Visit note: standby generator installer

The customer fits diesel sets to farms, clinics and cold stores. He wants a wall-hung automatic transfer switch cabinet that feeds one load from either the mains or the set, and can never join the two. He would take 1,500 a year. Our works cost should stay under 650 euros.

**Supply and load:** 230/400 V, 50 Hz, three phases and a switched neutral, up to 60 kW at power factor 0.8. Fault current reaches 5 kA, cleared by the site's breakers. IEC 60947-6-1 applies.

**Control:** The set's own controller watches the mains and starts the engine. It needs three fused phases to sense, and gives one call for mains and one for generator. We add an adjustable engine warm-up delay and at least 1.5 A at 24 V for the starter battery.

**Duty:** Once called, the change takes at most 4 s, with the load dead for no more than 2 s of that. It must stay put without control power and last 2,000 changes. It must also work by hand with his 16 mm square-socket handle (120 mm arm, 150 N), and padlock off with a 5 mm shackle.

**Site:** Indoor plant rooms up to 40 °C with dripping pipes, IP31. It reuses four M8 wall bolts at 350 x 450 mm. Three four-core cables up to 35 mm² (32 mm over the sheath, M6 lugs) and one control cable come from below. One fitter hangs it: at most 18 kg, and 450 wide, 560 high and 230 mm deep over everything.

**Door:** Only electricians hold keys. It opens at least 100 degrees and, locked, withstands a 50 N tug at its free edge.

**Our means:** A general switchgear works with machining, moulding, presswork, sheet metal, painting, wiring and a test bay. Outside suppliers cast, forge, plate, heat-treat, extrude, wind springs and make rubber parts, circuit boards and electrical components.

---

**What the switch has to do**

60 kW at 0.8 is 60,000 / (1.732 x 400 x 0.8) = 108 A, so I size the copper for 125 A. Three needs steer the layout: the two sources must never meet, the switch must stay put without power, and a man with a handle must be able to work it.

Two interlocked contactors are the obvious start. They need a coil held in all the time and no handle can turn them, so they lose. I choose a motorised switch with three positions: I for mains, 0 for off, II for generator. Buying one complete would, I expect, take more than half of the 650 euros, so I make the switch and buy the motor, rail devices and microswitches.

**Two decks behind one another**

Each source gets a deck of four poles, 128 mm wide. Side by side, two decks, a 102 mm drive box and a 25 mm duct take 383 mm. Even a 450 mm cabinet leaves a plate of only about 390 mm, and the load bars would have to cross the neighbouring poles. I stack the decks front to back instead. The stack is 96 mm deep, and each pole's two load contacts then lie in line, joined by one cranked copper link.

The bolts at 350 x 450 suggest a cabinet of 400 x 500, and 200 mm of depth holds the stack and drive. The mounting plate is 340 x 440, which passes the 350 x 450 opening. Rail devices go at the top between two ducts, with the switch below.

**Contacts**

Each pole has two fixed blades of 3.04 mm copper. A pair of copper bridges slides over their tongues, one on each face, so every pole breaks twice. Parallel currents pull the two bridges together, so a fault tightens their grip. The blade strip is 14 mm wide: 125 / 42.6 mm² = 2.9 A/mm². Between bridges and stud, the narrowest place is the bevelled tongue, 34 mm², at 3.7 A/mm² over a few millimetres.

The slider's stroke is 14 mm and each open gap is 6.5 mm. The neutral's gap is 5.5 mm, because its bridges sit 1 mm ahead to make first and break last. Three notched steel plates at each break split the arc.

The housings are BMC, a thermoset that doesn't melt beside an arc as nylon would. The cost aim decides their shape: all four half-shells are alike, so one compression mould makes 6,000 a year. The sliders are SMC, whose longer fibres suit a part that is pushed and pulled.

**Why the motor doesn't move the contacts directly**

A 30 rpm gear motor through 18 and 72 teeth turns the shaft at 45 degrees a second. On a 26 mm crank that is 20 mm/s, and a 6.5 mm gap would take 0.3 s to open, with the arc free to restrike meanwhile. So the motor winds a spring, and the spring moves the contacts.

A cam on the shaft lifts a sprung roller for 30 degrees, while the crank pin crosses a free window in the slider. Past the crest the spring throws the shaft another 30 degrees. The spring is 10.3 N/mm, compressed 11 mm at rest and 20 mm on the crest, so it works between 113 and 206 N and gives about 1.4 J. A dog with half a turn of free play lets the pinion run ahead of the motor.

Each bridge pair is clamped by 31 N. Dry, at a friction of 0.5, four pairs drag with 4 x 2 x 31 x 0.5 = 124 N. Over 7.5 mm of sliding that eats 0.9 J of the 1.4, so the contacts must be greased at assembly. The motor gives 2.4 x 4 = 9.6 N m at the shaft. Winding needs an estimated 3.5 N m and dry contacts, with the friction of pin and guides, an estimated 6.6 N m. The two come one after the other, so it copes.

The interlock is in the sliders. While one deck moves, the other deck's crank pin runs in an arc about the shaft and holds that slider open. Relay contacts also block the opposite call, but safety doesn't rest on them.

**Hand and padlock**

The key switch cuts the motor, whose clutch frees the gears. The handle fits a 16 mm square head with 34 degrees of play on the shaft, so the 30 degree snap runs ahead of the hand. A flat hasp pulls out 12 mm only at 0, where its nose finds the single notch in a disc on the shaft. It opens a switch in the motor's feed and shows a window for the shackle.

150 N on 120 mm is 18 N m. The shaft, cams, gear sector and lock disc are therefore tempered 42CrMo4, since the 8 mm flats are heavily loaded. The roller and crank pins are hardened for the 2,000 changes.

**Keeping drips out without a seal**

IP31 asks for drip protection, not a tight box. A flared gutter round the opening, under a 15 mm door skirt, does this and saves a gasket. The door shuts on the lip beside the lock and clears the other three by 1 mm. The cabinet is 1.21 mm steel; 2 mm would add about 5 kg and break the 18 kg limit.

**Making it at 1,500 a year**

Sheet parts are laser cut and folded, which needs no press tools. The body's back and sides are one piece, and roof and floor carry laps for spot welds. Screw holes stay clear of bends, and clinch nuts give threads in thin sheet. Copper blades, bridges and the 72,000 arc plates a year justify progressive dies. Cams are laser blanks with broached holes, and the gears are hobbed. Tubes and the square head are sawn from stock.

**Assembly**

The cabinet is welded and painted first. Blades, sliders and arc plates go into the shells, and the stack is screwed to a folded chassis that already holds the rear cams and snap lever. The motor plate slides in from the side, then the shaft passes through it, the sliders and the rear cams. Spring, gear sector, board, hasp, disc and cover follow, then pointer and head. The switch, rail and ducts are screwed to the mounting plate outside the cabinet. Plate, terminal shield and door go in last, and the fitter takes the shield off its four screws to connect his cables.

**Check against the brief**

- Never both sources: met by the sliders' locking arcs, whose play of under 1 mm can't close a 5.5 mm gap.
- Holding without power: met by spring and stops: leaving a position takes an estimated 3.5 N m.
- Change in 4 s: met by calculation. The motor turns at most 180 + 120 + 240 = 540 degrees at 180 a second, 3.0 s; this worst case follows hand use.
- Dead time of 2 s: met, 240 / 180 = 1.3 s.
- Fused phases, two calls, adjustable delay: met by three 2 A fuses, terminals 4 and 6 and a rail timer. Charger: 1.7 A at 24 V, but a 24 V battery charges at about 27 V, where 40 W gives 40 / 27 = 1.48 A; a stronger charger must be chosen.
- Size: met, 400 x 505.5 x 204.5 mm over lock and screw heads, of 450 x 560 x 230. Mass: met, 15.8 kg of 18.
- Wall bolts: the holes match, but they lie under the corners of the door frame, so the socket extension must lean a few degrees. At the top right the long duct ends only 10 mm from the bolt's axis, so the socket must be a slim one. Access is to be tested with such a socket on all four bolts; if the long duct is in its way, the duct must be shortened or notched.
- Cables: the 210 x 80 mm window takes three M40 glands that clamp 32 mm and an M20, whose nuts need about 3 x 55 + 28 = 193 mm. The supply cores climb through 76 mm beside the drive box, which they share with control wires and the hanging keys, and turn over the switch behind the terminal shield; that run is to be tested.
- Door: met, 120 degrees for the 100 asked. The hinge leaves are the stop, and I estimate they bend if the open door is pushed on with more than about 16 N. They need thicker sheet, or the door a stay.
- 50 N tug: the lock cam takes 50 x 392 / 367 = 53 N at the frame's edge, which bends it to about 120 MPa beside its square hole, and DC01 holds 140; lock, frame and door sheet are to be tested.
- Handle: 18 N m presses the flats in the head to about 270 MPa and twists the shaft to about 190 MPa. Drawn 11SMnPb30 stands 375 MPa, and 42CrMo4 650 / 1.73 = 375 MPa in shear, so both hold. A welded contact puts 18 / 0.026 = 690 N on a slider, and on the mains side it presses the flats of the gear sector to about 470 MPa at their edges. C45 may yield there, so the sector is cut from the same tempered 42CrMo4 as the cams, which is slower to hob but stands at least 650 MPa. Forcing a padlocked switch puts about 1.1 kN on the hasp. All three are to be tested.
- Padlock: met, for 4 to 6 mm shackles: the window is 6.8 mm wide, and even on 4 mm the nose stays 3 mm deep in the disc.
- 60 kW at 40 °C: to be tested. An estimated 35 W through 0.76 m² at 5 W/m²K is 9 K of rise, or 13 K if the wall side gives nothing.
- 5 kA, 2,000 changes and IEC 60947-6-1: to be tested. The contacts have no separate arcing tips.
- IP31: to be tested, with wall and gland plate holes filled.
- 650 euros: not costed; a priced parts list is still owed. The single shell mould, own switch, plain steel and missing gasket serve it.

The handle and the padlock are used with the door open. Without a shield, an electrician who does this with a supply on would stand in front of live studs, and a simple layout doesn't justify that. A shield routed from 3 mm polycarbonate therefore covers all the power terminals and the bare load links. It is cut out round the drive box, so the head, hasp and key switch stay within reach, and a window shows the tags on the poles. Its top and foot are open for the cores and for the arc gas, which leaves along the blades at least 25 mm behind it.

From the front the shield stops a straight finger. With lugs that I estimate at 35 mm from stud to end and 16 mm wide, its top, right and foot edges lie at least 50 mm past them. The generator's lugs are 63 mm behind it, so a slanted finger would need the root of 50² + 63², or 80 mm, to touch them; the load's lugs come out the same. The mains lugs are only 15 mm behind it, and a hand hooked round the top or right edge can still touch them after some 52 mm. Those edges need folds as well, or the mains lugs insulating shrouds; neither is drawn yet. The left edge is worse: it lies only 21 mm past the lugs, with 30 mm free to the cabinet's side, so fingers hooked round it touch the mains lugs after some 26 mm. Before release, the shield must be folded back 60 mm along this edge, which is not yet in the model; fingers then need 60 + 21 = 81 mm. The cable run, the heating, the switching and the 5 kA are to be tested with the shield fitted. For any other work behind the door, both supplies must be isolated.

design.py (build123d, millimetres) builds the pieces and their assembly, and ends with product, the parts list, where each made piece names the folder of its shop programs. Its other words: bodies: what moves as one, the first standing still; joins: how the copies of a body hold; joints: a tree, each at 0 in the pose drawn; stops: copies that meet at the end of a range; couples: gears, screws, belts and cables; followers: pushed along until they touch; springs: their two ends; order: each copy with the way it comes from, and how far; show: about six seconds of the product at work; stands: false if it is held, hung or bolted down; mounted: what a wall, door or bench holds; set: formed after fitting; along: threaded on before the wire is fixed; pushed: stays until it is moved on; in_place: wound, tied or threaded where it sits; yearly: how many are made in a year; spec: the ratings, loads, sizes and flows of such a product; harnesses: wires and cables with their ends, holds and runs, cut to length. Part 1 of 3:

FILE: design.py
"""Automatic transfer switch cabinet, 400 V, 125 A, four poles, with a motorised I-0-II switch."""
from functools import cache
from itertools import pairwise
from math import acos, asin, atan2, cos, degrees, hypot, radians, sin, sqrt, tan

from build123d import *

# Pieces are drawn as seen from the front: x to the right, y up, z toward the viewer.

# Sheet gauges and inner bend radii
THIN, MEDIUM, THICK, HEAVY = 1.21, 1.52, 1.9, 6.35
BEND, THICK_BEND = 1.2, 1.9

# Cabinet
WIDTH, HEIGHT, DEPTH, BODY_DEPTH, DOOR_DEPTH = 400, 500, 200, 179.5, 15
DOOR_INSIDE = DEPTH - THIN
FRAME, LIP, FLARE, LAP = 25, 8, 60, 14
LIP_KNEE = DOOR_INSIDE - THIN / 2 * sin(radians(FLARE)) - LIP * cos(radians(FLARE))
PAINT, DOOR_GAP = 0.15, 1  # the door shuts on the painted lip beside the lock, and clears the other three
WALL_HOLES = [(x, y) for x in (-175, 175) for y in (-225, 225)]
WINDOW, WINDOW_Z = (210, 80), 92
GLAND_HOLES = [(x, WINDOW_Z + z) for z in (-50, 50) for x in (90, 0, -90)]
HINGE_X, HINGE_Z, HINGE_YS = 192, 191.5, (153, -153)
HINGE_LENGTH, KNUCKLE, HINGE_BORE, DOOR_SWING = 52, 11, 5.2, 120
LOCK_X, LOCK_GRIP, LOCK_SQUARE = -146, 22, 8
CAM_REACH, CAM_NECK, CAM_WIDTH, CAM_GAUGE, CAM_RAMP = 44, 15, 19, 3.04, (7, 2)
SIGN_Y, NOTICE_Y, FOIL, NOTICE_GAUGE = 93, 66, 0.3, 1

# Mounting plate, rail and ducts
PLATE, PLATE_Z, PLATE_STUDS = (340, 440), 17, [(0, 205), (0, -205)]
RAIL_X, RAIL_Y, RAIL_LENGTH, RAIL_HEIGHT, RAIL_SCREWS = -10, 131, 157, 7.5, (16, 141)
DUCT_WIDTH, DUCT_HEIGHT, DUCT_PITCH, SHORT_DUCT, LONG_DUCT = 25, 40, 20, 162, 297
DUCT_X, DUCT_YS, RISER_X, RISER_Y = -15, (205, 57), 160, 215  # the long duct ends clear of a socket on the wall bolt
SHORT_SCREWS, LONG_SCREWS = (50, 150), (30, 270)
PLATE_SCREWS = ([(RAIL_X + x, RAIL_Y) for x in RAIL_SCREWS] + [(DUCT_X + x, y) for y in DUCT_YS for x in SHORT_SCREWS]
                + [(RISER_X, RISER_Y - y) for y in LONG_SCREWS])
STOP_W, TERMINAL_W, FUSE_W, MODULE_W, CHARGER_W = 9, 5.2, 8, 17.8, 40
TERMINAL_XS = [RAIL_X + STOP_W + TERMINAL_W * (i + 0.5) for i in range(9)]
FUSE_XS = [TERMINAL_XS[-1] + TERMINAL_W / 2 + FUSE_W * (i + 0.5) for i in range(3)]
BREAKER_X = FUSE_XS[-1] + (FUSE_W + MODULE_W) / 2
TIMER_X = BREAKER_X + MODULE_W
CHARGER_X = TIMER_X + (MODULE_W + CHARGER_W) / 2

# Switch poles, measured from the shaft and the face of the mounting plate
SWITCH_X, SWITCH_Y, CHASSIS_Z = -7, -29, 17
FEET = [(-148, -48), (-148, 48), (90, -26), (90, 26)]
POLE_PITCH = 30
POLES = [-133 + POLE_PITCH * i for i in range(4)]
SHELL_X, SHELL_LENGTH, SHELL_WIDTH, SHELL_DEPTH, SHELL_WALL, DRAFT = -89.5, 128, 72, 24, 3, 0.6
STACK_Z = CHASSIS_Z + MEDIUM
REAR_DECK, FRONT_DECK, STACK_TOP = (STACK_Z + n * SHELL_DEPTH for n in (1, 3, 4))
TIE_X, TIE_Y, NUT_POCKET, DOWEL = 58.5, 28.5, 5, (6, 4.2, 15)
TIES = [(SHELL_X + x, y) for x in (-TIE_X, TIE_X) for y in (-TIE_Y, TIE_Y)]
SHIELD_XS, SHIELD_YS, SHIELD_GAUGE = (-162, 20), (-145, 135), 3
SHIELD_Z = STACK_TOP + 0.8 + MEDIUM + 2  # lies on the clinch nuts of the two brackets
BLADE_GAUGE, BLADE_WIDTH, SUPPLY_Y, LOAD_Y, TONGUE_X, BEVEL = 3.04, 14, 50, 56, 1, (3, 0.8, 20)
BRIDGE, BRIDGE_BELLY, BRIDGE_GAUGE, BRIDGE_X, NEUTRAL_LEAD = (7, 34), 9.4, 3.04, 11, 1
SEATS = [x + BRIDGE_X for x in POLES[:3]] + [POLES[3] + BRIDGE_X - NEUTRAL_LEAD]  # the neutral makes first and breaks last
PAIR = BLADE_GAUGE / 2 + BRIDGE_GAUGE
SPRING_D, SPRING_WIRE, SPRING_FITTED, SPRING_FREE = 7, 1, 9.5, 12.2
BRIDGE_PIN_D, BRIDGE_PIN_HEAD, BRIDGE_PIN_TAIL, BRIDGE_WASHER, BRIDGE_GRIP = 3, 1.2, (2.2, 2), 0.3, SPRING_FITTED + 2 * PAIR
ARC_XS, ARC_YS, ARC_HEIGHT, ARC_GAUGE, ARC_AIR = (5, 8.5, 12), (11, 23.4), 44.4, 0.91, 3
SLIDER_WIDTH, SLIDER_GAUGE, SLIDER_PLAY, SLIDER_TAIL, WING = 16, 5, 0.2, POLES[0] + 1, 36
STROKE, OVERRUN = 14, 0.6

# Switch drive
THROW, CRANK, PIN_D, PRESS_FIT = 60, 26, 6, 0.03
BOX_LEFT, BOX_RIGHT, BOX_HALF, BOX_TOP = -24, 78, 53, 134
WALL_Y = BOX_HALF - THIN - 0.25  # cover, chassis and motor plate nest with room for paint and bending
SHELF_Y, GUIDE_Y = WALL_Y - THICK - 0.15, WALL_Y - 2 * THICK
COVER_SCREWS = [(x, 1, 102) for x in (-2, 28, 53)] + [(x, -1, 102) for x in (28, 53)]  # x, upper or lower wall, z
SHELF_SCREWS, GUIDE_SCREWS = [(x, side, 75) for side in (1, -1) for x in (28, 53)], [(x, -1, 62) for x in (-9, 5)]
SHAFT_D, SHAFT_FLATS, JOURNAL_D, SHAFT_PLAY, SHAFT_LEAD = 10, 8, 6, 0.05, 1
SPACER_D, SPACER_BORE, SPACER = 14, 10.4, 6
CAM_Z, SHELF_Z, SECTOR_Z, POINTER_Z = CHASSIS_Z + 1, 84, 94, BOX_TOP + 0.8
SNAP_Z, DISC_Z = CAM_Z + HEAVY + SPACER, POINTER_Z - SPACER - HEAVY
SLEEVE, FLATS_END = DISC_Z - SECTOR_Z - HEAVY, SNAP_Z + HEAVY + 0.3
POINTER_GAUGE, HEAD_SQUARE, HEAD_HEIGHT, HEAD_FREE = 3, 16, 12, 34
HEAD_Z = POINTER_Z + POINTER_GAUGE
SHAFT_ENDS = (CHASSIS_Z - 6.2, HEAD_Z + HEAD_HEIGHT + 0.8)
GROOVE_D, GROOVE_WIDTH, GROOVE_Z = 5, 0.8, CHASSIS_Z - 4.3  # DIN 6799
ARM, ARM_LENGTH, STOP_D = 7.5, 43, 8.5
LIMIT_X, LIMIT_PITCH, LIMIT_FREE, LIMIT_PRESS, LIMIT_WIDTH, BUTTON_X, PAD = 26, 9.5, 8.9, 0.85, 6.4, -2.5, 1
LOBE_RADII, ROLLER, ROLLER_PIN_D = (23, 30.5, 35), (13, 5.2, 7), 5  # valley, mid flank and crest; diameter, bore and width
PIVOT, PIVOT_D, LEVER_Z, LEVER_HALF = (41, -40), 8, SNAP_Z + HEAVY / 2, ROLLER[2] / 2 + 0.25 + THICK
POST_D, POST_JOURNAL, POST_BORE, POST_SHOULDER = 12, PIVOT_D - 0.1, 5.3, 2 * LEVER_HALF + 0.4
POST_LENGTH = POST_SHOULDER + LEVER_Z - LEVER_HALF - CHASSIS_Z
SNAP_D, SNAP_WIRE, SNAP_FITTED, SNAP_FREE = 16, 2.1, 33, 44
ANCHOR_X, ANCHOR_GAUGE, ANCHOR_SCREWS = 73, 3.04, [(58, -7), (58, 7)]
SECTOR_TEETH, PINION_TEETH, BACKLASH = 72, 18, 0.1  # module 1
MOTOR_X, MOTOR_SHAFT, MOTOR_BOSS, MOTOR_SCREWS = (SECTOR_TEETH + PINION_TEETH) / 2, 8, (18, 3), [(0, -30), (0, 30)]
PINION_Z, PINION_HUB, PINION_LENGTH, PINION_CLIP = SHELF_Z + MOTOR_BOSS[1], (15, 6.5), 13.5, 6
DOG_HEIGHT, DRIVE_PIN_D, DRIVE_PIN_Z, DRIVE_SLACK = 4, 3, 2.2, 60
BOARD_XS, BOARD_HALF, BOARD_GAUGE, STANDOFF = (20, 76), 47, 1.6, 22
BOARD_Z = SHELF_Z + THICK + STANDOFF
BOARD_HOLES = [(x, y) for x in (27, 56) for y in (-41, 41)]
PLUG_YS, FUSE_AT = (30, -33), (70.5, -4.75)
KEY_AT, HASP_AT, HASP_WIDTH, HASP_GAUGE, HASP_PULL, HASP_TANG = (38, -36), (-4, -27), 13, 3.04, 12, (11, 5)
NOSE_Y, GUIDE_Z, FINGER_Z, CAP_Z = -13, 116.5, 94, BOX_TOP + 0.8
RETURN_D, RETURN_WIRE, RETURN_FITTED, RETURN_FREE = 6.5, 0.6, 24, 29.5
RETURN_Z = BOX_TOP - THIN - RETURN_FITTED
CLINCH_HOLE = {3: 4.2, 4: 5.4, 5: 6.4, 6: 8.7}

UP = (Align.CENTER, Align.CENTER, Align.MIN)
CUT = Mode.SUBTRACT


def block(xs, ys, zs, mode=Mode.ADD):
    """A box between limits; a single number is a centred size."""
    limits = [sorted(v) if isinstance(v, tuple) else (-v / 2, v / 2) for v in (xs, ys, zs)]
    with Locations(tuple((a + b) / 2 for a, b in limits)):
        Box(*(b - a for a, b in limits), mode=mode)


def rod(d, z0, z1, places=((0, 0),), mode=Mode.ADD):
    with Locations(*places), Locations((0, 0, z0)):
        Cylinder(d / 2, z1 - z0, align=UP, mode=mode)


def bore(d, z0, z1, places=((0, 0),)):
    rod(d, z0, z1, places, CUT)


def prism(sketch, z0, z1, plane=Plane.XY, **options):
    extrude(plane.offset(z0) * sketch, amount=z1 - z0, dir=plane.z_dir, **options)


def polar(r, angle):
    return r * cos(radians(angle)), r * sin(radians(angle))


def hexagon(flats, sides=6, turn=0):
    with BuildSketch() as shape:
        RegularPolygon(flats / 2, sides, major_radius=False, rotation=turn)
    return shape.sketch


def double_d(d=SHAFT_D, flats=SHAFT_FLATS):
    with BuildSketch() as shape:
        Circle(d / 2)
        Rectangle(flats, d, mode=Mode.INTERSECT)
    return shape.sketch


def folded(path, gauge, radius):
    """The section of a sheet that is bent along this centre line."""
    points = [Vector(p) for p in path]
    ways = [(b - a).normalized() for a, b in pairwise(points)]
    lefts = [Vector(-w.Y, w.X) for w in (ways[0], *ways, ways[-1])]
    mitres = [(a + b) * (gauge / 2 / (1 + a.dot(b))) for a, b in pairwise(lefts)]
    with BuildSketch() as section:
        Polygon(*[p - m for p, m in zip(points, mitres)], *[p + m for p, m in zip(points, mitres)][::-1], align=None)
        for corner, mitre, (a, b) in zip(points[1:], mitres[1:], pairwise(ways)):
            inward = mitre if a.cross(b).Z > 0 else -mitre
            fillet(section.vertices().sort_by_distance(corner + inward)[0], radius)
            fillet(section.vertices().sort_by_distance(corner - inward)[0], radius + gauge)
    return section.sketch


def channel(half, face, ends, gauge, radius):
    """A U section by its outside: half its width, the level of its web's face, and where its two legs end."""
    x, web = half - gauge / 2, face + (gauge if ends[0] > face else -gauge) / 2
    return folded([(-x, ends[0]), (-x, web), (x, web), (x, ends[1])], gauge, radius)


def tray(width, height, left, right, ends):
    """A thin tray, its face at z = 0, with four skirts of these depths and lapped corners."""
    x, y, relief = width / 2, height / 2, THIN + BEND
    prism(channel(x, 0, (-left, -right), THIN, BEND), relief - y, y - relief, Plane.XZ)
    prism(channel(y, 0, (-ends, -ends), THIN, BEND), relief - x, x - relief, Plane.YZ)
    for side, depth in ((-1, left), (1, right)):
        block((side * x, side * (x - THIN)), height, (-depth, -relief))
        block(width - 2 * THIN - 0.6, (side * y, side * (y - THIN)), (-ends, -relief))


# ---- Cabinet

def gutter(half, gap=DOOR_GAP):
    """Centre line of the frame, neck and flared lip at the front of a wall."""
    neck, front, knee = half - FRAME + THIN / 2, BODY_DEPTH - THIN / 2, LIP_KNEE - gap
    rise, reach = polar(LIP, FLARE)
    return [(half - THIN / 2, front), (neck, front), (neck, knee), (neck + reach, knee + rise)]


def gutter_mitres(half, span, gap=DOOR_GAP):
    """What is cut from both ends of a gutter so that it meets its neighbours."""
    x, y, knee, relief = half - FRAME, span - FRAME, LIP_KNEE - gap, THIN + BEND
    rise, reach = polar(1, FLARE)
    with BuildPart() as waste:
        with BuildSketch(Plane.XY.offset(BODY_DEPTH - THIN)):
            Polygon((x + relief, y + relief - 0.15), (half - relief, span - relief - 0.15), (half - relief, span), (x + relief, span), align=None)
        extrude(amount=THIN)
        block((x - 1, x + relief), (y, span), (BODY_DEPTH - 2, knee - 1))
        with BuildSketch(Plane((x + THIN / 2, 0, knee), x_dir=(reach, 0, rise), z_dir=(-rise, 0, reach))):
            Polygon((-3, y), (1.5, y), (1.5, y + 1.2), (LIP, y + LIP * reach), (LIP, span), (-3, span), align=None)
        extrude(amount=3, both=True)
        mirror(about=Plane.XZ)
    return waste.part


def make_body():
    x, y = WIDTH / 2, HEIGHT / 2
    left, right = ([(x - THIN / 2, THIN / 2), *gutter(x, gap)] for gap in (PAINT, DOOR_GAP))
    with BuildPart() as body:
        prism(folded([(-a, z) for a, z in left[::-1]] + right, THIN, BEND), -y, y, Plane.XZ)
        add([gutter_mitres(x, y), gutter_mitres(x, y, PAINT).mirror(Plane.YZ)], mode=CUT)
        bore(9, 0, THIN, WALL_HOLES)  # M8 wall bolts
    return body.part


def make_roof():
    inner, top, relief = WIDTH / 2 - THIN, HEIGHT / 2, THIN + BEND
    with BuildPart() as roof:
        rear = [(top - LAP, 1.5 * THIN), (top - THIN / 2, 1.5 * THIN)]
        prism(folded(rear + gutter(top), THIN, BEND), relief - inner, inner - relief, Plane.YZ)
        add(gutter_mitres(top, WIDTH / 2).rotate(Axis.Z, 90), mode=CUT)
        prism(channel(inner, top, (top - LAP,) * 2, THIN, BEND), THIN + relief, BODY_DEPTH - relief)  # laps for spot welds
    return roof.part


def make_floor():
    with BuildPart() as floor:
        add(make_roof().rotate(Axis.Z, 180))
        with BuildSketch(Plane.XZ.offset(HEIGHT / 2)):
            with Locations((0, WINDOW_Z)):
                RectangleRounded(*WINDOW, 1)
            with Locations(*GLAND_HOLES):
                Circle(5.5 / 2)
        extrude(amount=-THIN, mode=CUT)
    return floor.part


def make_gland_plate():
    with BuildPart() as plate:
        with BuildSketch(), Locations((0, WINDOW_Z)):
            RectangleRounded(WINDOW[0] + 30, WINDOW[1] + 40, 5)
        extrude(amount=THIN)
        bore(5.5, 0, THIN, GLAND_HOLES)  # shipped on two screws; the installer drills it for glands
    return plate.part


def make_door():
    with BuildPart() as door:
        tray(WIDTH, HEIGHT, DOOR_DEPTH, DOOR_DEPTH, DOOR_DEPTH)  # bend reliefs stay at the corners
        prism(Pos(LOCK_X, 0) * double_d(22.5, 20.2), -THIN, 0, mode=CUT)  # standard quarter-turn lock hole
    return door.part


def make_hinge_leaf():
    inner = HINGE_BORE / 2
    middle, foot = inner + THICK / 2, WIDTH / 2 - FRAME + THIN + THICK / 2 - HINGE_X
    edge = (WIDTH / 2 - THIN - HINGE_X, HINGE_Z - DEPTH + DOOR_DEPTH)
    tilt = DOOR_SWING - 180 + degrees(atan2(*edge[::-1]) + asin((inner + THICK) / hypot(*edge)))  # the open door's edge meets the leaf
    start = polar(middle, -90 - tilt)
    knee = start[1] + (start[0] - foot) * tan(radians(tilt))
    with BuildSketch() as notch:
        Rectangle(13, 13)
    with BuildPart() as leaf:
        with BuildSketch(Plane.XZ):
            Circle(inner + THICK)
            Circle(inner, mode=CUT)
            Rectangle(10, 10, rotation=-tilt, align=Align.MAX, mode=CUT)
            add(folded([start, (foot, knee), (foot, BODY_DEPTH + 1.5 - HINGE_Z)], THICK, BEND))  # foot
        extrude(amount=HINGE_LENGTH / 2, both=True)
        prism(Rot(0, 0, -tilt) * notch.sketch, KNUCKLE - HINGE_LENGTH / 2, HINGE_LENGTH / 2 - KNUCKLE, Plane.XZ, mode=CUT)
    return leaf.part


def make_hinge_fork():
    ear = 5.5
    with BuildPart() as fork:
        prism(channel(HINGE_LENGTH / 2 - KNUCKLE - 0.5, DOOR_INSIDE - HINGE_Z, (-ear, -ear), MEDIUM, BEND), -ear, ear, Plane.YZ)
        fillet(fork.edges().filter_by(Axis.Y).group_by(Axis.Z)[0], 5)
        bore(HINGE_BORE, -20, 20, [Plane.XZ])
    return fork.part


def make_lock_cam(ramped=True):
    y = CAM_WIDTH / 2
    half = [(0, 8), (-10, 8), (-CAM_NECK, y), (-CAM_REACH, y)]
    with BuildPart() as cam:
        with BuildSketch() as outline:
            Polygon(*half, *[(a, -b) for a, b in half[::-1]], align=None)
            fillet(outline.vertices().group_by(Axis.X)[0], 4)
            Circle(8)
            Rectangle(LOCK_SQUARE + 0.2, LOCK_SQUARE + 0.2, mode=CUT)
        extrude(amount=CAM_GAUGE)
        if ramped:  # the leading edge draws the door in
            with BuildSketch(Plane.YZ.offset(-CAM_REACH)), Locations((-y, CAM_GAUGE)):
                Polygon((0, 0), (0, -CAM_RAMP[1]), (CAM_RAMP[0], 0), align=None)
            extrude(amount=CAM_REACH - CAM_NECK, mode=CUT)
    return cam.part


def make_mounting_plate():
    x, y, corner = PLATE[0] / 2, PLATE[1] / 2, 10
    with BuildPart() as plate:
        block(PLATE[0] - 2 * (THICK + THICK_BEND), PLATE[1], (-THICK, 0))
        chamfer(plate.edges().filter_by(Axis.Z), corner)
        prism(channel(x, 0, (THIN - PLATE_Z,) * 2, THICK, THICK_BEND), corner - y, y - corner, Plane.XZ)
        bore(6.6, -THICK, 0, PLATE_STUDS)
        bore(CLINCH_HOLE[4], -THICK, 0, PLATE_SCREWS)
        with Locations((SWITCH_X, SWITCH_Y)):
            bore(CLINCH_HOLE[5], -THICK, 0, FEET)  # clinch nuts
    return plate.part


def make_hazard_sign():
    with BuildPart() as sign:
        with BuildSketch() as outline:
            Polygon((-45, 0), (45, 0), (0, 75), align=None)
            fillet(outline.vertices(), 5)
        extrude(amount=FOIL)
    return sign.part


def plaque(width, height, gauge):
    with BuildPart() as flat:
        with BuildSketch():
            RectangleRounded(width, height, 1)
        extrude(amount=gauge)
    return flat.part


def make_notice():
    return plaque(94, 52, NOTICE_GAUGE)


def make_tag():
    return plaque(35, 10, FOIL)


# ---- Switch poles

def blade_outline(stud_y=SUPPLY_Y):
    """A terminal strip and an offset tongue; the two shoulders key it into the shell."""
    x = BLADE_WIDTH / 2
    with BuildSketch() as outline:
        Polygon((-8, 9.5), (TONGUE_X, 9.5), (TONGUE_X, 25), (x, 31), (x, stud_y + x), (-x, stud_y + x), (-x, 33), (-11, 33), (-11, 17), align=None)
        fillet(outline.vertices(), 1.5)
    return outline.sketch


def bevel_tongue():
    """Lead-ins that spread the bridges."""
    with BuildSketch() as wedges:
        Polygon((TONGUE_X - BEVEL[0], BLADE_GAUGE / 2), (TONGUE_X, BLADE_GAUGE / 2 - BEVEL[1]), (TONGUE_X, BLADE_GAUGE / 2), align=None)
        mirror(about=Plane.XZ)
    prism(wedges.sketch, -BEVEL[2], 0, Plane.XZ, mode=CUT)


def make_fixed_contact(bevelled=True, stud_y=SUPPLY_Y):
    with BuildPart() as blade:
        prism(blade_outline(stud_y), -BLADE_GAUGE / 2, BLADE_GAUGE / 2)
        bore(6, -2, 2, [(0, stud_y)])  # a clinched M6 stud takes the cable lug, so one spanner tightens it
        if bevelled:
            bevel_tongue()
    return blade.part


def make_load_blade(bevelled=True):
    """Longer, so that a 50 mm2 lug lies flat beside the link's bend."""
    return make_fixed_contact(bevelled, LOAD_Y)


def make_load_link(bevelled=True):
    """The mains deck's load blade, cranked back onto that of the generator deck."""
    edge, end = SHELL_WIDTH / 2, LOAD_Y + BLADE_WIDTH / 2
    leg, drop = edge + 0.5 + 1.5 * BLADE_GAUGE, FRONT_DECK - REAR_DECK - BLADE_GAUGE
    with BuildPart() as link:
        add(make_fixed_contact(bevelled))
        block(20, (edge, end), 4, CUT)
        prism(folded([(edge, 0), (leg, 0), (leg, drop), (end, drop)], BLADE_GAUGE, BLADE_GAUGE), -BLADE_WIDTH / 2, BLADE_WIDTH / 2, Plane.YZ)
        fillet(link.edges().filter_by(Axis.Z).group_by(Axis.Y)[-1], 1.5)
        bore(6.6, drop - 2, drop + 2, [(0, LOAD_Y)])
    return link.part


def bridge_outline():
    """The belly makes up for the copper that the pin's hole takes."""
    quarter = [(BRIDGE_BELLY / 2, 2), (BRIDGE[0] / 2, 5), (BRIDGE[0] / 2, BRIDGE[1] / 2)]
    half = quarter + [(-x, y) for x, y in quarter[::-1]]
    with BuildSketch() as outline:
        Polygon(*half, *[(-x, -y) for x, y in half], align=None)
        fillet(outline.vertices(), 1.5)
    return outline.sketch


def make_contact_bridge():
    with BuildPart() as bridge:
        prism(bridge_outline(), 0, BRIDGE_GAUGE)
        bore(BRIDGE_PIN_D + 0.2, 0, BRIDGE_GAUGE)
    return bridge.part


def make_bridge_pin(riveted=True):
    """A shoulder rivet: its head and the washer on its shoulder set the length of the contact spring."""
    (tail, length), closing = BRIDGE_PIN_TAIL, 3.2
    with BuildPart() as rivet:
        rod(SPRING_D, 0, BRIDGE_PIN_HEAD)
        rod(BRIDGE_PIN_D, -BRIDGE_GRIP, 0)
        rod(tail, -BRIDGE_GRIP - (BRIDGE_WASHER if riveted else length), 0)
        if riveted:
            rod(closing, (BRIDGE_WASHER - length) * (tail / closing) ** 2, 0, [(0, 0, -BRIDGE_GRIP - BRIDGE_WASHER)])
    return rivet.part


def make_contact_spring():
    return ring(SPRING_D, SPRING_D - 2 * SPRING_WIRE, SPRING_FITTED)


def make_arc_plate():
    with BuildPart() as plate:
        block(ARC_HEIGHT, ARC_YS, ARC_GAUGE)
        block(2 * (PAIR + ARC_AIR), (0, BRIDGE[1] / 2 + ARC_AIR), 2, CUT)  # the bridges pass through this notch
        fillet(plate.edges().filter_by(Axis.Z), 1)
    return plate.part


def shell_outside():
    with BuildPart() as outside:
        with BuildSketch():
            with Locations((SHELL_X, 0)):
                RectangleRounded(SHELL_LENGTH, SHELL_WIDTH, 1)
            with Locations(*[(x + POLE_PITCH / 2, 0) for x in POLES[:3]]), GridLocations(4.5, 0, 2, 1):
                Rectangle(2.2, SHELL_WIDTH + 8)  # creepage ribs
            with Locations((POLES[0] - 10.5, 0), (POLES[3] + 10.5, 0)):
                Rectangle(2.2, SHELL_WIDTH + 6)
        extrude(amount=SHELL_DEPTH, taper=DRAFT)
    return outside.part


def make_pole_shell():
    """Half a deck, open at z = 0. Gas passes between the arc plates and through two pockets, and leaves along the blade."""
    floor, edge, wall = SHELL_DEPTH - SHELL_WALL, SHELL_WIDTH / 2, BRIDGE_BELLY / 2 + 0.6
    poles, walls = [(x, 0) for x in POLES], [(x + wall, 0) for x in SEATS[:3]]
    with BuildPart() as shell:
        add(shell_outside())
        with BuildSketch():
            for x, seat in zip(POLES, SEATS):
                with Locations((x - 9.5, 0)):
                    RectangleRounded(seat + wall - x + 9.5, 42, 1.5, align=(Align.MIN, Align.CENTER))  # arc chambers
            with Locations(*poles), Locations((-4, TIE_Y), (-4, -TIE_Y)):
                RectangleRounded(10, 9, 1.5)
            with Locations(*walls), Locations((-4, TIE_Y), (-4, -TIE_Y)):
                RectangleRounded(8, 9, 1.5)
        extrude(amount=floor, taper=DRAFT, mode=CUT)
        with BuildSketch(), Locations(*poles), Locations(*[(x, 0) for x in ARC_XS]), GridLocations(0, sum(ARC_YS), 1, 2):
            Rectangle(ARC_GAUGE + 0.6, ARC_YS[1] - ARC_YS[0] + 0.6)
        extrude(amount=ARC_HEIGHT / 2 + 0.2, taper=DRAFT, mode=CUT)
        for places, (x, y), size in ((poles[:3], (8.5, 22.5), (11, 5)), (poles[:3], (4.5, 30.5), (10, 2)), (poles[3:], (-4, 22.5), (4, 5))):
            with BuildSketch(), Locations(*places), Locations((x, y), (x, -y)):
                Rectangle(*size)  # gas passages
            extrude(amount=6, taper=DRAFT, mode=CUT)
        with Locations(*poles), Locations((-3, edge), (-3, -edge)):
            block(4, 8, (0, 3), CUT)  # vents
        with BuildSketch():
            with Locations(*poles):
                add(blade_outline())
            offset(amount=0.1)
            mirror(about=Plane.XZ)
        extrude(amount=BLADE_GAUGE / 2 + 0.05, dir=(0, 0, 1), mode=CUT)
        with Locations(*walls):  # between the phases a lip laps into the other half
            block((0, 1.4), (SLIDER_WIDTH / 2 + 0.3, edge - 1.7), (-2.8, 0))
            block((-0.2, 1.6), (1.5 - edge, 0), (0, 3), CUT)
        block((SLIDER_TAIL - STROKE - OVERRUN, 0), SLIDER_WIDTH + SLIDER_PLAY, (0, (SLIDER_GAUGE + SLIDER_PLAY) / 2), CUT)
        for d, depth in ((4.8, SHELL_DEPTH), (DOWEL[0] + 0.2, DOWEL[2] / 2 + 0.2)):
            with BuildSketch(), Locations(*TIES):
                Circle(d / 2)
            extrude(amount=depth, taper=DRAFT, mode=CUT)
        with BuildSketch(Plane.XY.offset(SHELL_DEPTH - NUT_POCKET)), Locations(*TIES):
            add(hexagon(7.1, turn=30))
        extrude(amount=NUT_POCKET, taper=-DRAFT, mode=CUT)
        for d, depth in ((9, 0.3), (4, 0.6)):
            bore(d, SHELL_DEPTH - depth, SHELL_DEPTH, [(x, y) for x in POLES for y in (-TIE_Y, TIE_Y)])  # ejector pads
    return shell.part


def make_dowel_tube():
    return ring(*DOWEL)


def make_slider():
    """Drawn open. The crank pin crosses the window while the spring is wound, and drives one of its flanks in the snap.

    While the other deck works, the pin runs in the arc and locks this one open.
    """
    y, reach, seats = SLIDER_WIDTH / 2, PIN_D / 2 + 0.15, [(x, 0) for x in SEATS]
    half = [(SLIDER_TAIL, -y), (-10, -y), (2, -WING), (34, -WING), (40, -30), (40, -14), (36, -8)]
    crest = Vector(polar(CRANK, THROW)) + (STROKE + 0.5, 1)
    with BuildSketch() as window:
        Polygon(polar(CRANK, THROW / 2 + 1), crest, (STROKE + 7, CRANK + 1), (STROKE, CRANK + 1), (STROKE, 21), align=None)
        offset(amount=reach)
        SlotArc(Edge.make_circle(CRANK - 0.25, start_angle=-THROW / 2 - 2, end_angle=THROW / 2 + 10), 2 * reach + 0.5)
        with Locations((STROKE / 2 + OVERRUN / 2, 0)):
            SlotCenterToCenter(STROKE + OVERRUN, SHAFT_D + 0.25)  # rides on the shaft
    with BuildSketch() as seat:
        add(bridge_outline())
        offset(amount=0.1)
    with BuildPart() as slider:
        with BuildSketch() as outline:
            Polygon(*half, *[(a, -b) for a, b in half[::-1]], align=None)
            fillet(outline.vertices(), 2)
        extrude(amount=SLIDER_GAUGE / 2, taper=DRAFT)
        mirror(about=Plane.XY)
        prism(window.sketch, -3, 3, mode=CUT)  # running faces have no draft
        for x in SEATS:
            for zs in ((1.3, 3), (-3, -1.3)):  # open bridges settle 0.2 onto the web
                prism(Pos(x, 0) * seat.sketch, *zs, mode=CUT)
        bore(BRIDGE_PIN_D + 0.2, -2, 2, seats)
    return slider.part


def make_end_bracket():
    web = SHELL_LENGTH / 2 + BEND + MEDIUM / 2
    rear, front = STACK_Z - MEDIUM / 2, STACK_TOP + 0.8 + MEDIUM / 2  # slips over the stack
    with BuildPart() as bracket:
        prism(folded([(web - 15, rear), (web, rear), (web, front), (web - 15, front)], MEDIUM, BEND), -SHELL_WIDTH / 2, SHELL_WIDTH / 2, Plane.XZ)
        bore(4.5, CHASSIS_Z, STACK_Z, [(TIE_X, -TIE_Y), (TIE_X, TIE_Y)])
        bore(CLINCH_HOLE[4], STACK_TOP, STACK_TOP + 3, [(TIE_X, -TIE_Y), (TIE_X, TIE_Y)])  # for the terminal shield
    return bracket.part


def make_inner_bracket():
    """Wings shut the side of the drive box; the sliders pass through two windows."""
    web = SHELL_LENGTH / 2 + BEND
    with BuildPart() as bracket:
        add(make_end_bracket())
        block((web, web + MEDIUM), 2 * WALL_Y - 0.6, (STACK_Z + BEND, STACK_TOP - BEND))
        with Locations((web, 0, REAR_DECK), (web, 0, FRONT_DECK)):
            Box(4, 2 * WING + 2, SLIDER_GAUGE + 8, mode=CUT)
    return bracket.part


def make_terminal_shield():
    """Keeps a straight finger off the terminals and load links; its left edge has still to be folded back.

    Cores and arc gas pass behind it, and its window shows the tags.
    """
    with BuildPart() as shield:
        block(SHIELD_XS, SHIELD_YS, (0, SHIELD_GAUGE))
        block((BOX_LEFT - 1.5, SHIELD_XS[1] + 1), 2 * BOX_HALF + 4, (0, SHIELD_GAUGE), CUT)  # clears the drive box
        block((SHELL_X - 40, SHELL_X + 40), 50, (0, SHIELD_GAUGE), CUT)
        fillet(shield.edges().filter_by(Axis.Z), 3)
        bore(4.5, 0, SHIELD_GAUGE, TIES)
    return shield.part


# ---- Switch drive

LIMIT_SEATS = [Rot(0, 0, s * THROW) * Pos(LIMIT_X, s * (ARM + LIMIT_FREE - LIMIT_PRESS)) for s in (1, -1)]
LIMIT_HOLES = [tuple((seat * Pos(s * LIMIT_PITCH / 2, 0)).position)[:2] for seat in LIMIT_SEATS for s in (-1, 1)]
STOPS = [tuple(Vector(ARM_LENGTH, s * (ARM + STOP_D / 2)).rotate(Axis.Z, s * THROW))[:2] for s in (1, -1)]
INTERLOCK = Pos(HASP_AT[0] - BUTTON_X, PAD + LIMIT_WIDTH / 2 - GUIDE_Y, FINGER_Z - LIMIT_FREE + LIMIT_PRESS) * Rot(90, 0, 0)
INTERLOCK_SCREWS = [(INTERLOCK.position.X + s * LIMIT_PITCH / 2, -1, INTERLOCK.position.Z) for s in (-1, 1)]
FLANK = Edge.make_three_point_arc(*[polar(r, i * THROW / 4) for i, r in enumerate(LOBE_RADII)])
ROLLER_X = FLANK.arc_center.X + sqrt((FLANK.radius + ROLLER[0] / 2) ** 2 - FLANK.arc_center.Y ** 2)  # where it lies in the valley


def wall_holes(d, holes):
    bore(d, GUIDE_Y - 1, BOX_HALF, [Pos(x, 0, z) * Rot(-90 * side, 0, 0) for x, side, z in holes])


def make_chassis():
    (left, y), right, deck, under = FEET[1], FEET[-1][0], CHASSIS_Z - THICK / 2, CHASSIS_Z - THICK

    def foot(screw):
        return [(screw - 10, deck), (screw - 10, THICK / 2), (screw + 7, THICK / 2)]

    with BuildPart() as chassis:
        prism(folded([(left, deck), *foot(right)], THICK, THICK_BEND), -33, 33, Plane.XZ)
        prism(folded([(-a, z) for a, z in foot(y)[::-1]] + foot(y), THICK, THICK_BEND), left - 7, left + 11, Plane.YZ)
        prism(channel(WALL_Y, under, (110, 110), THICK, THICK_BEND), BOX_LEFT + 2, BOX_RIGHT - 2, Plane.YZ)
        bore(5.5, 0, THICK, FEET)
        for d, places in ((4.5, TIES + ANCHOR_SCREWS), (JOURNAL_D + 2 - PRESS_FIT, [(0, 0)]), (5.3, [*STOPS, PIVOT])):
            bore(d, under, CHASSIS_Z, places)
        with BuildSketch(Plane.XY.offset(under)), Locations(*LIMIT_SEATS), GridLocations(LIMIT_PITCH, 0, 2, 1):
            SlotCenterToCenter(2, 2.2, rotation=90)  # each limit switch is set to trip just before the stop
        extrude(amount=THICK, mode=CUT)
        wall_holes(CLINCH_HOLE[4], COVER_SCREWS)
        wall_holes(4.5, SHELF_SCREWS + GUIDE_SCREWS + INTERLOCK_SCREWS)
    return chassis.part


def make_motor_plate():
    top = SHELF_Z + THICK
    with BuildPart() as plate:
        prism(channel(SHELF_Y, top, (68, 68), THICK, THICK_BEND), 18, BOX_RIGHT - 3, Plane.YZ)
        with BuildSketch(Plane.XY.offset(SHELF_Z)) as nose:
            Polygon((18, -30), (18, 30), (-14, 10), (-14, -10), align=None)
            fillet(nose.vertices().group_by(Axis.X)[0], 6)
        extrude(amount=THICK)
        bore(SHAFT_D + 2 - PRESS_FIT, SHELF_Z, top)
        bore(CLINCH_HOLE[3], SHELF_Z, top, BOARD_HOLES)
        with Locations((MOTOR_X, 0)):
            bore(MOTOR_BOSS[0], SHELF_Z, top)  # the motor's boss sets the centres of the gears
            bore(4.5, SHELF_Z, top, MOTOR_SCREWS)
        wall_holes(CLINCH_HOLE[4], SHELF_SCREWS)
    return plate.part


def make_drive_cover():
    inside = BOX_TOP - THIN
    with BuildPart() as blank:
        tray(BOX_RIGHT - BOX_LEFT, 2 * BOX_HALF, BOX_TOP - STACK_TOP - 3, BOX_TOP - CHASSIS_Z - 0.5, 40)
    with BuildPart() as cover:
        add(Pos((BOX_LEFT + BOX_RIGHT) / 2, 0, BOX_TOP) * blank.part)
        bore(SPACER_D + 2, inside, BOX_TOP)
        prism(Pos(KEY_AT) * double_d(19.2, 16.2), inside, BOX_TOP, mode=CUT)
        with Locations(HASP_AT):
            block(HASP_GAUGE + 0.6, HASP_WIDTH + 0.6, (inside, BOX_TOP), CUT)
        block((-19, -15.5), (-35, -11), (inside, BOX_TOP), CUT)  # sight slot beside the hasp
        for y, width in zip(PLUG_YS, (24, 19)):
            with Locations((BOX_RIGHT, y, BOARD_Z + 7)):
                Box(4, width, 20, mode=CUT)
        wall_holes(4.5, COVER_SCREWS)
    return cover.part


def make_shaft():
    rear, front = SHAFT_ENDS
    with BuildPart() as shaft:
        rod(SHAFT_D - SHAFT_PLAY, CAM_Z, front)
        chamfer(shaft.edges().group_by(Axis.Z)[0], SHAFT_LEAD)  # finds the holes of the cams
        rod(JOURNAL_D - SHAFT_PLAY, rear, CAM_Z)
        chamfer(shaft.edges().group_by(Axis.Z)[0] + shaft.edges().group_by(Axis.Z)[-1], 0.5)
        add(Pos(0, 0, GROOVE_Z) * ring(SHAFT_D, GROOVE_D, GROOVE_WIDTH), mode=CUT)
        for side in (-1, 1):
            for span in ((CAM_Z, FLATS_END), (SECTOR_Z, front)):
                block((side * (SHAFT_FLATS - SHAFT_PLAY) / 2, side * SHAFT_D), SHAFT_D, span, CUT)
        bore(4, front - 9, front)
        bore(3.3, front - 12, front)
    return shaft.part


def gear(teeth):
    """Involute teeth of module 1 and 20 degrees, one on +x."""
    pitch = teeth / 2
    base, root, tip = pitch * cos(radians(20)), pitch - 1.25, pitch + 1

    def roll(r):
        return tan(acos(base / r)) - acos(base / r)

    def half(r):
        return 90 / teeth + degrees(roll(pitch) - roll(max(r, base)) - BACKLASH / teeth)

    with BuildLine() as tooth:
        for side in (-1, 1):
            ThreePointArc(*[polar(r, side * half(r)) for r in (max(root, base), pitch, tip)])
            if root < base:
                Line(*[polar(r, side * half(r)) for r in (root, base)])
        CenterArc((0, 0), tip, -half(tip), 2 * half(tip))
        CenterArc((0, 0), root, half(root), 360 / teeth - 2 * half(root))
    with BuildSketch() as wheel:
        with BuildLine():
            add([edge.rotate(Axis.Z, i * 360 / teeth) for i in range(teeth) for edge in tooth.edges()])
        make_face()
    return wheel.sketch


def make_gear_sector(toothed=True):
    with BuildPart() as sector:
        with BuildSketch():
            add(gear(SECTOR_TEETH)) if toothed else Circle(SECTOR_TEETH / 2 + 1)
            Polygon((0, 0), polar(60, -THROW - 7.5), (60, 0), polar(60, THROW + 7.5), align=None, mode=Mode.INTERSECT)
            Circle(12)
            add(double_d(), mode=CUT)
        extrude(amount=HEAVY)
        bore(PIN_D - PRESS_FIT, 0, HEAVY, [polar(CRANK, THROW / 2)])
    return sector.part


def make_pinion():
    """The motor's cross pin drives a dog with half a turn of lost motion, so the spring snaps the shaft ahead of the motor."""
    with BuildPart() as pinion:
        rod(PINION_HUB[0], 0, PINION_HUB[1])
        prism(gear(PINION_TEETH), PINION_HUB[1], PINION_LENGTH)
        bore(MOTOR_SHAFT, 0, PINION_LENGTH)
        block((-DRIVE_PIN_D / 2, 10), 20, (0, DOG_HEIGHT), CUT)
    return pinion.part


def make_index_cam():
    """Its flanks meet the limit switches and the stops."""
    with BuildPart() as cam:
        with BuildSketch():
            Circle(12)
            RectangleRounded(ARM_LENGTH + 4, 2 * ARM, 2, align=(Align.MIN, Align.CENTER))
            add(double_d(), mode=CUT)
        extrude(amount=HEAVY)
    return cam.part


def make_snap_cam():
    """Past either crest the sprung roller throws the shaft on: into the valley at 0, or against the stop at I or II."""
    flanks = [edge.rotate(Axis.Z, a) for edge, turns in ((FLANK, (-THROW, 0)), (FLANK.mirror(Plane.XZ), (0, THROW))) for a in turns]
    with BuildPart() as cam:
        with BuildSketch() as outline:
            with BuildLine():
                add(flanks)
                Polyline(polar(LOBE_RADII[0], THROW), (-10, 8), (-10, -8), polar(LOBE_RADII[0], -THROW))
            make_face()
            fillet(outline.vertices(), 3)
            add(double_d(), mode=CUT)
        extrude(amount=HEAVY)
        bore(PIN_D - PRESS_FIT, 0, HEAVY, [polar(CRANK, -THROW / 2)])
    return cam.part


def make_snap_lever():
    """A folded fork for the roller; the spring sits on its two prongs."""
    (x, y), seat = PIVOT, ANCHOR_X - SNAP_FITTED
    with BuildSketch() as cheek:
        Polygon((x - 7, y - 7), (x + 6, y - 7), (x + 6, y + 20), (seat, -9), (seat, 8), (ROLLER_X, 6), (ROLLER_X, -6), align=None)
        with Locations((ROLLER_X, 0)):
            Circle(6)
        with Locations((seat, 0)):
            SlotOverall(9, 3)
    with BuildPart() as lever:
        for z in (-LEVER_HALF, LEVER_HALF - THICK):
            prism(cheek.sketch, z, z + THICK)
        web = channel(LEVER_HALF, x + 6 + THICK + THICK_BEND, (x, x), THICK, THICK_BEND)
        prism(web, y - 7, y + 20, Plane.ZX)
        bore(PIVOT_D, -LEVER_HALF, LEVER_HALF, [PIVOT])
        bore(ROLLER_PIN_D - PRESS_FIT, -LEVER_HALF, LEVER_HALF, [(ROLLER_X, 0)])
    return lever.part


def make_roller():
    return ring(*ROLLER)


def make_lever_post():
    with BuildPart() as post:
        rod(POST_JOURNAL, 0, POST_SHOULDER)
        rod(POST_D, POST_SHOULDER, POST_LENGTH)
        bore(POST_BORE, 0, POST_LENGTH)
    return post.part


def make_snap_spring():
    return ring(SNAP_D, SNAP_D - 2 * SNAP_WIRE, SNAP_FITTED)


def make_spring_anchor():
    x, z = ANCHOR_X + ANCHOR_GAUGE / 2, CHASSIS_Z + ANCHOR_GAUGE / 2
    with BuildPart() as anchor:
        prism(folded([(x - 23, z), (x, z), (x, LEVER_Z + 11)], ANCHOR_GAUGE, ANCHOR_GAUGE), -14, 14, Plane.XZ)
        bore(CLINCH_HOLE[4], z - 2, z + 2, ANCHOR_SCREWS)
        bore(CLINCH_HOLE[6], -2, 2, [Pos(x, 0, LEVER_Z) * Rot(0, 90, 0)])  # a clinch nut centres the spring
    return anchor.part


def make_spacer():
    return ring(SPACER_D, SPACER_BORE, SPACER)


def make_sleeve():
    return ring(SPACER_D, SPACER_BORE, SLEEVE)


def make_lock_disc():
    """Its one notch lets the hasp out at 0 only."""
    with BuildPart() as disc:
        with BuildSketch():
            Circle(19)
            add(double_d(), mode=CUT)
            with Locations((HASP_AT[0], NOSE_Y + 1)):
                RectangleRounded(HASP_GAUGE + 1.4, 10, 1, align=(Align.CENTER, Align.MAX), mode=CUT)
        extrude(amount=HEAVY)
    return disc.part


def make_hasp():
    """Pulled out, its finger lets the motor's switch open, its nose enters the disc, and its window takes a shackle of 4 to 6."""
    x, y = HASP_AT
    low, high, finger = y - HASP_WIDTH / 2, y + HASP_WIDTH / 2, INTERLOCK.position.Y
    nose, heel = BOX_TOP - THIN - HASP_PULL, GUIDE_Z - HASP_PULL - 3
    with BuildPart() as hasp:
        with BuildSketch(Plane.YZ.offset(x)):
            Polygon((low, heel), (NOSE_Y, heel), (NOSE_Y, nose), (high, nose), (high, CAP_Z), (low, CAP_Z), (low, nose), (finger - 2.5, nose),
                    (finger - 2.5, FINGER_Z), (finger + 2.5, FINGER_Z), (finger + 2.5, GUIDE_Z), (low, GUIDE_Z), align=None)
            with Locations((y, CAP_Z)):
                Rectangle(*HASP_TANG, align=UP[1:])
            with Locations((y, RETURN_Z)):
                Rectangle(RETURN_D + 0.3, RETURN_FITTED + 0.5, align=UP[1:], mode=CUT)
                RectangleRounded(RETURN_D - 2, 5, 1)  # prong for the spring
        extrude(amount=HASP_GAUGE / 2, both=True)
    return hasp.part


def make_hasp_guide():
    """The hasp's second bearing and inner stop. It leans on the shaft's sleeve, and its leg carries the hasp's switch."""
    (x, y), leg, shelf = HASP_AT, -GUIDE_Y - THICK / 2, GUIDE_Z - THICK / 2
    with BuildPart() as guide:
        prism(folded([(leg, 55), (leg, shelf), (11, shelf)], THICK, THICK_BEND), -16, 12, Plane.YZ)
        fillet(guide.edges().filter_by(Axis.Z).group_by(Axis.Y)[-1], 10)
        bore(SPACER_D + 0.8, shelf - 1, GUIDE_Z)
        bore(RETURN_D + 0.7, shelf - 1, GUIDE_Z, [HASP_AT])
        with Locations((x, 0)):
            block(HASP_GAUGE + 0.4, (y - HASP_WIDTH / 2 - 0.2, NOSE_Y + 0.2), (shelf - 1, GUIDE_Z), CUT)
            block(HASP_GAUGE + 2, (-WALL_Y, -40), (GUIDE_Z - 8, GUIDE_Z), CUT)
        wall_holes(CLINCH_HOLE[4], GUIDE_SCREWS)
        wall_holes(2, INTERLOCK_SCREWS)
    return guide.part


def make_hasp_spring():
    return ring(RETURN_D, RETURN_D - 2 * RETURN_WIRE, RETURN_FITTED)


def make_hasp_cap():
    with BuildPart() as cap:
        with BuildSketch():
            RectangleRounded(26, 14, 1)
        extrude(amount=HASP_TANG[1] + 2, taper=1)
        with BuildSketch():
            with GridLocations(14.5, 0, 2, 1):
                RectangleRounded(7.5, 10, 0.6)
            RectangleRounded(HASP_GAUGE + 0.4, HASP_TANG[0] + 0.5, 0.4)
        extrude(amount=HASP_TANG[1], taper=DRAFT, mode=CUT)
    return cap.part


def make_pointer():
    with BuildPart() as pointer:
        with BuildSketch():
            Circle(17)
            Polygon(polar(16, 65), (0, 20), polar(16, 115), align=None)
        extrude(amount=POINTER_GAUGE, taper=2)
        prism(double_d(SHAFT_D + 0.1, SHAFT_FLATS + 0.1), 0, POINTER_GAUGE, mode=CUT)
    return pointer.part


def head_hole():
    """Lost motion on the shaft's flats: a hand winds the spring, but can't hold the snap back."""
    with BuildSketch() as hole:
        for side in (-1, 1):
            add(double_d(), rotation=side * HEAD_FREE / 2)
    return hole.sketch


def make_square_head():
    with BuildPart() as head:
        with BuildSketch():
            RectangleRounded(HEAD_SQUARE, HEAD_SQUARE, 1)  # takes the 16 mm emergency handle or a spanner
            add(head_hole(), mode=CUT)
        extrude(amount=HEAD_HEIGHT)
    return head.part


def make_relay_board():
    with BuildPart() as board:
        block(BOARD_XS, 2 * BOARD_HALF, (0, BOARD_GAUGE))
        bore(3.2, 0, BOARD_GAUGE, BOARD_HOLES)
        bore(2.7, 0, BOARD_GAUGE, [FUSE_AT])
    return board.part


# ---- Standard parts

@cache
def ring(outside, inside, height):
    with BuildPart() as part:
        rod(outside, 0, height)
        bore(inside, 0, height)
    return part.part


def collar(flange, height, shank, length, inside):
    """A flanged bush or clinch nut: the flange stands on z = 0."""
    with BuildPart() as part:
        rod(flange, 0, height)
        rod(shank, -length, 0)
        bore(inside, -length, height)
    return part.part


@cache
def clinch_nut(d):
    return collar(*{3: (6.3, 1.5), 4: (7.9, 2), 5: (8.7, 2), 6: (11, 4)}[d], CLINCH_HOLE[d], 0.9, d)


@cache
def pan_screw(d, length):
    head, height = {2: (4, 1.6), 3: (5.6, 2.4), 4: (8, 3.1), 5: (9.5, 3.7)}[d]
    with BuildPart() as screw:
        rod(head, 0, height)
        fillet(screw.edges().group_by(Axis.Z)[-1], height / 2)
        rod(d, -length, 0)
        block(d, d / 5, (height / 2, height), CUT)
        block(d / 5, d, (height / 2, height), CUT)
    return screw.part


@cache
def cap_screw(d, length, head, key):
    with BuildPart() as screw:
        rod(head, 0, d)
        rod(d, -length, 0)
        prism(hexagon(key), d / 2, d, mode=CUT)
    return screw.part


@cache
def hex_bolt(d, length, flats, height):
    with BuildPart() as bolt:
        prism(hexagon(flats), 0, height)
        rod(d, -length, 0)
    return bolt.part


@cache
def nut(d, flats, height, flange=0):
    with BuildPart() as part:
        prism(hexagon(flats), 0, height)
        if flange:
            rod(flange, 0, 1.1)
        bore(d, 0, height)
    return part.part


def pin(d, length):
    with BuildPart() as part:
        rod(d, 0, length)
        chamfer(part.edges().filter_by(GeomType.CIRCLE), d / 10)
    return part.part


def e_clip(groove):
    with BuildPart() as clip:
        add(ring(groove + 6, groove, 0.7))
        block((0, 7), 0.82 * groove, (0, 1), CUT)
    return clip.part


def weld_stud(length, flange):
    with BuildPart() as stud:
        rod(flange, 0, 1)
        rod(6, 0, length)
        chamfer(stud.edges().group_by(Axis.Z)[-1], 0.6)
    return stud.part


def make_hinge_pin():
    with BuildPart() as rivet:
        with Locations((0, 0, -1.7), (0, 0, 1.7 - HINGE_LENGTH)):
            Sphere(4.7)
        block(10, 10, (-HINGE_LENGTH, 0), CUT)
        rod(5, -HINGE_LENGTH, 0)
    return rivet.part


def make_standoff():
    with BuildPart() as standoff:
        prism(hexagon(5.5), 0, STANDOFF)
        rod(3, -6, 0)
        bore(3, STANDOFF - 6, STANDOFF)
    return standoff.part


# ---- Bought units

def barrel(bezel, d, flats, length, mouth):
    """The housing of a lock or key switch, its bezel on z = 0."""
    rod(bezel, 0, 2)
    with Locations((0, 0, 2)):
        Cone(bezel / 2, bezel / 2 - 3, 2.5, align=UP)
    prism(double_d(d, flats), -length, 0)
    bore(mouth, -6, 4.5)


def make_lock_housing():
    with BuildPart() as housing:
        barrel(29, 22, 20, LOCK_GRIP - 0.1, 16.1)
        bore(12.1, -LOCK_GRIP, 0)
    return housing.part


def make_lock_insert():
    with BuildPart() as insert:
        rod(16, -6, 4)
        rod(12, -LOCK_GRIP, -6)
        block(LOCK_SQUARE, LOCK_SQUARE, (-LOCK_GRIP - 2.8, -LOCK_GRIP))
        bore(9.5, -4, 4)
        block(2.5, 14, (-4, 4), CUT)
        rod(3, -4, 3)  # 3 mm double-bit keyway
        bore(5, -LOCK_GRIP - 3, -LOCK_GRIP + 8)
    return insert.part


def make_lock_nut():
    with BuildPart() as part:
        prism(hexagon(27, 8, 22.5), 0, 5)
        bore(22, 0, 5)
    return part.part


def make_key_switch():
    with BuildPart() as switch:
        barrel(24, 19, 16, 10, 13.1)
    return switch.part


def make_key_contacts():
    with BuildPart() as contacts:
        rod(15.5, -15, -10)
        with GridLocations(0, 7, 1, 2):
            block(3, 0.5, (-20, -15))
    return contacts.part


def make_key_plug():
    with BuildPart() as plug:
        rod(13, -6, 5)
        block(1.8, 7.5, (-4, 5), CUT)
    return plug.part


def make_motor():
    with BuildPart() as motor:
        with BuildSketch():
            RectangleRounded(60, 74, 8)
        extrude(amount=-37)
        rod(MOTOR_BOSS[0] - 0.05, 0, MOTOR_BOSS[1])
        bore(4, -8, 0, MOTOR_SCREWS)
        bore(MOTOR_SHAFT, -10, MOTOR_BOSS[1])
    return motor.part


def make_motor_shaft():
    """Measured from the face of the motor's boss."""
    with BuildPart() as shaft:
        rod(MOTOR_SHAFT - SHAFT_PLAY, -10 - MOTOR_BOSS[1], PINION_LENGTH + 2.2)
        bore(DRIVE_PIN_D - PRESS_FIT, -5, 5, [Pos(0, 0, DRIVE_PIN_Z) * Rot(0, 90, 0)])
        add(Pos(0, 0, PINION_LENGTH + 0.2) * ring(10, PINION_CLIP, GROOVE_WIDTH), mode=CUT)
    return shaft.part


def make_limit_switch():
    with BuildPart() as case:
        block(19.8, (-2.9, 7.3), LIMIT_WIDTH)
        chamfer(case.edges().filter_by(Axis.Z), 0.4)
        bore(2.35, -4, 4, [(-LIMIT_PITCH / 2, 0), (LIMIT_PITCH / 2, 0)])
        bore(2.1, 5.1, 8, [Pos(BUTTON_X, 0) * Rot(-90, 0, 0)])
        with Locations((-8, 0), (0.8, 0), (8, 0)):
            block(0.5, (-9.3, -2.9), 3.2)
    return case.part


def make_limit_button():
    with BuildPart() as button:
        rod(2, 6.1, LIMIT_FREE, [Pos(BUTTON_X, 0) * Rot(-90, 0, 0)])
        fillet(button.edges().group_by(Axis.Y)[-1], 0.4)
    return button.part


def make_switch_pad():
    """Insulates a limit switch's lugs from the chassis."""
    with BuildPart() as pad:
        block(26, (-15, 4), PAD)
        fillet(pad.edges().filter_by(Axis.Z), 4)
        bore(2.4, -1, 1, [(-LIMIT_PITCH / 2, 0), (LIMIT_PITCH / 2, 0)])
    return pad.part

def make_rail():
    """EN 60715, 35 x 7.5."""
    with BuildPart() as rail:
        lip = RAIL_HEIGHT - 0.5
        prism(folded([(-17.5, lip), (-13, lip), (-13, 0.5), (13, 0.5), (13, lip), (17.5, lip)], 1, 0.3), 0, RAIL_LENGTH, Plane.YZ)
        with BuildSketch(), Locations(*[(x, 0) for x in range(RAIL_SCREWS[0], RAIL_LENGTH, 25)]):
            SlotOverall(15, 5.3)
        extrude(amount=1, mode=CUT)
    return rail.part


def duct(length, screws, stud=False):
    with BuildPart() as trough:
        block((0, length), DUCT_WIDTH, (0, DUCT_HEIGHT - 5))
        block((0, length), DUCT_WIDTH - 3.2, (0, DUCT_HEIGHT - 1))
        block((0, length), DUCT_WIDTH - 2, (DUCT_HEIGHT - 3, DUCT_HEIGHT - 1))  # beads for the lid
        block((0, length), DUCT_WIDTH - 2.4, (1, DUCT_HEIGHT - 6), CUT)
        block((0, length), DUCT_WIDTH - 5.2, (1, DUCT_HEIGHT), CUT)
        with Locations(*[(x, 0) for x in range(DUCT_PITCH, length - 10, DUCT_PITCH)]):
            block(8, DUCT_WIDTH, (8, DUCT_HEIGHT), CUT)
        bore(4.5, 0, 1, [(x, 0) for x in screws])
        if stud:
            bore(18, 0, 1, [(-DUCT_X, 0)])  # clears the plate's nut under the top duct; both are drilled alike
        else:
            with Locations(*[(RISER_Y - y, 0) for y in DUCT_YS]):
                block(22, (-DUCT_WIDTH, 0), (8, DUCT_HEIGHT), CUT)  # fingers broken out where the ducts meet
    return trough.part


def duct_lid(length):
    with BuildPart() as lid:
        block((0, length), DUCT_WIDTH, (DUCT_HEIGHT - 4.5, DUCT_HEIGHT))
        block((0, length), DUCT_WIDTH - 2, (DUCT_HEIGHT - 3, DUCT_HEIGHT - 1), CUT)
        block((0, length), DUCT_WIDTH - 3, (0, DUCT_HEIGHT - 3), CUT)
    return lid.part


def rail_case(width, steps):
    """A device's case from half its side view. Its foot fits EN 60715, the rail's face at z = 0."""
    half = [(steps[0][0], -5), *steps]
    with BuildSketch() as side:
        Polygon(*half, *[(-y, z) for y, z in half[::-1]], align=None)
    prism(side.sketch, -width / 2, width / 2, Plane.YZ)
    block(width, 32, (-5, 0), CUT)
    block(width, 35.2, (-1.2, 0), CUT)
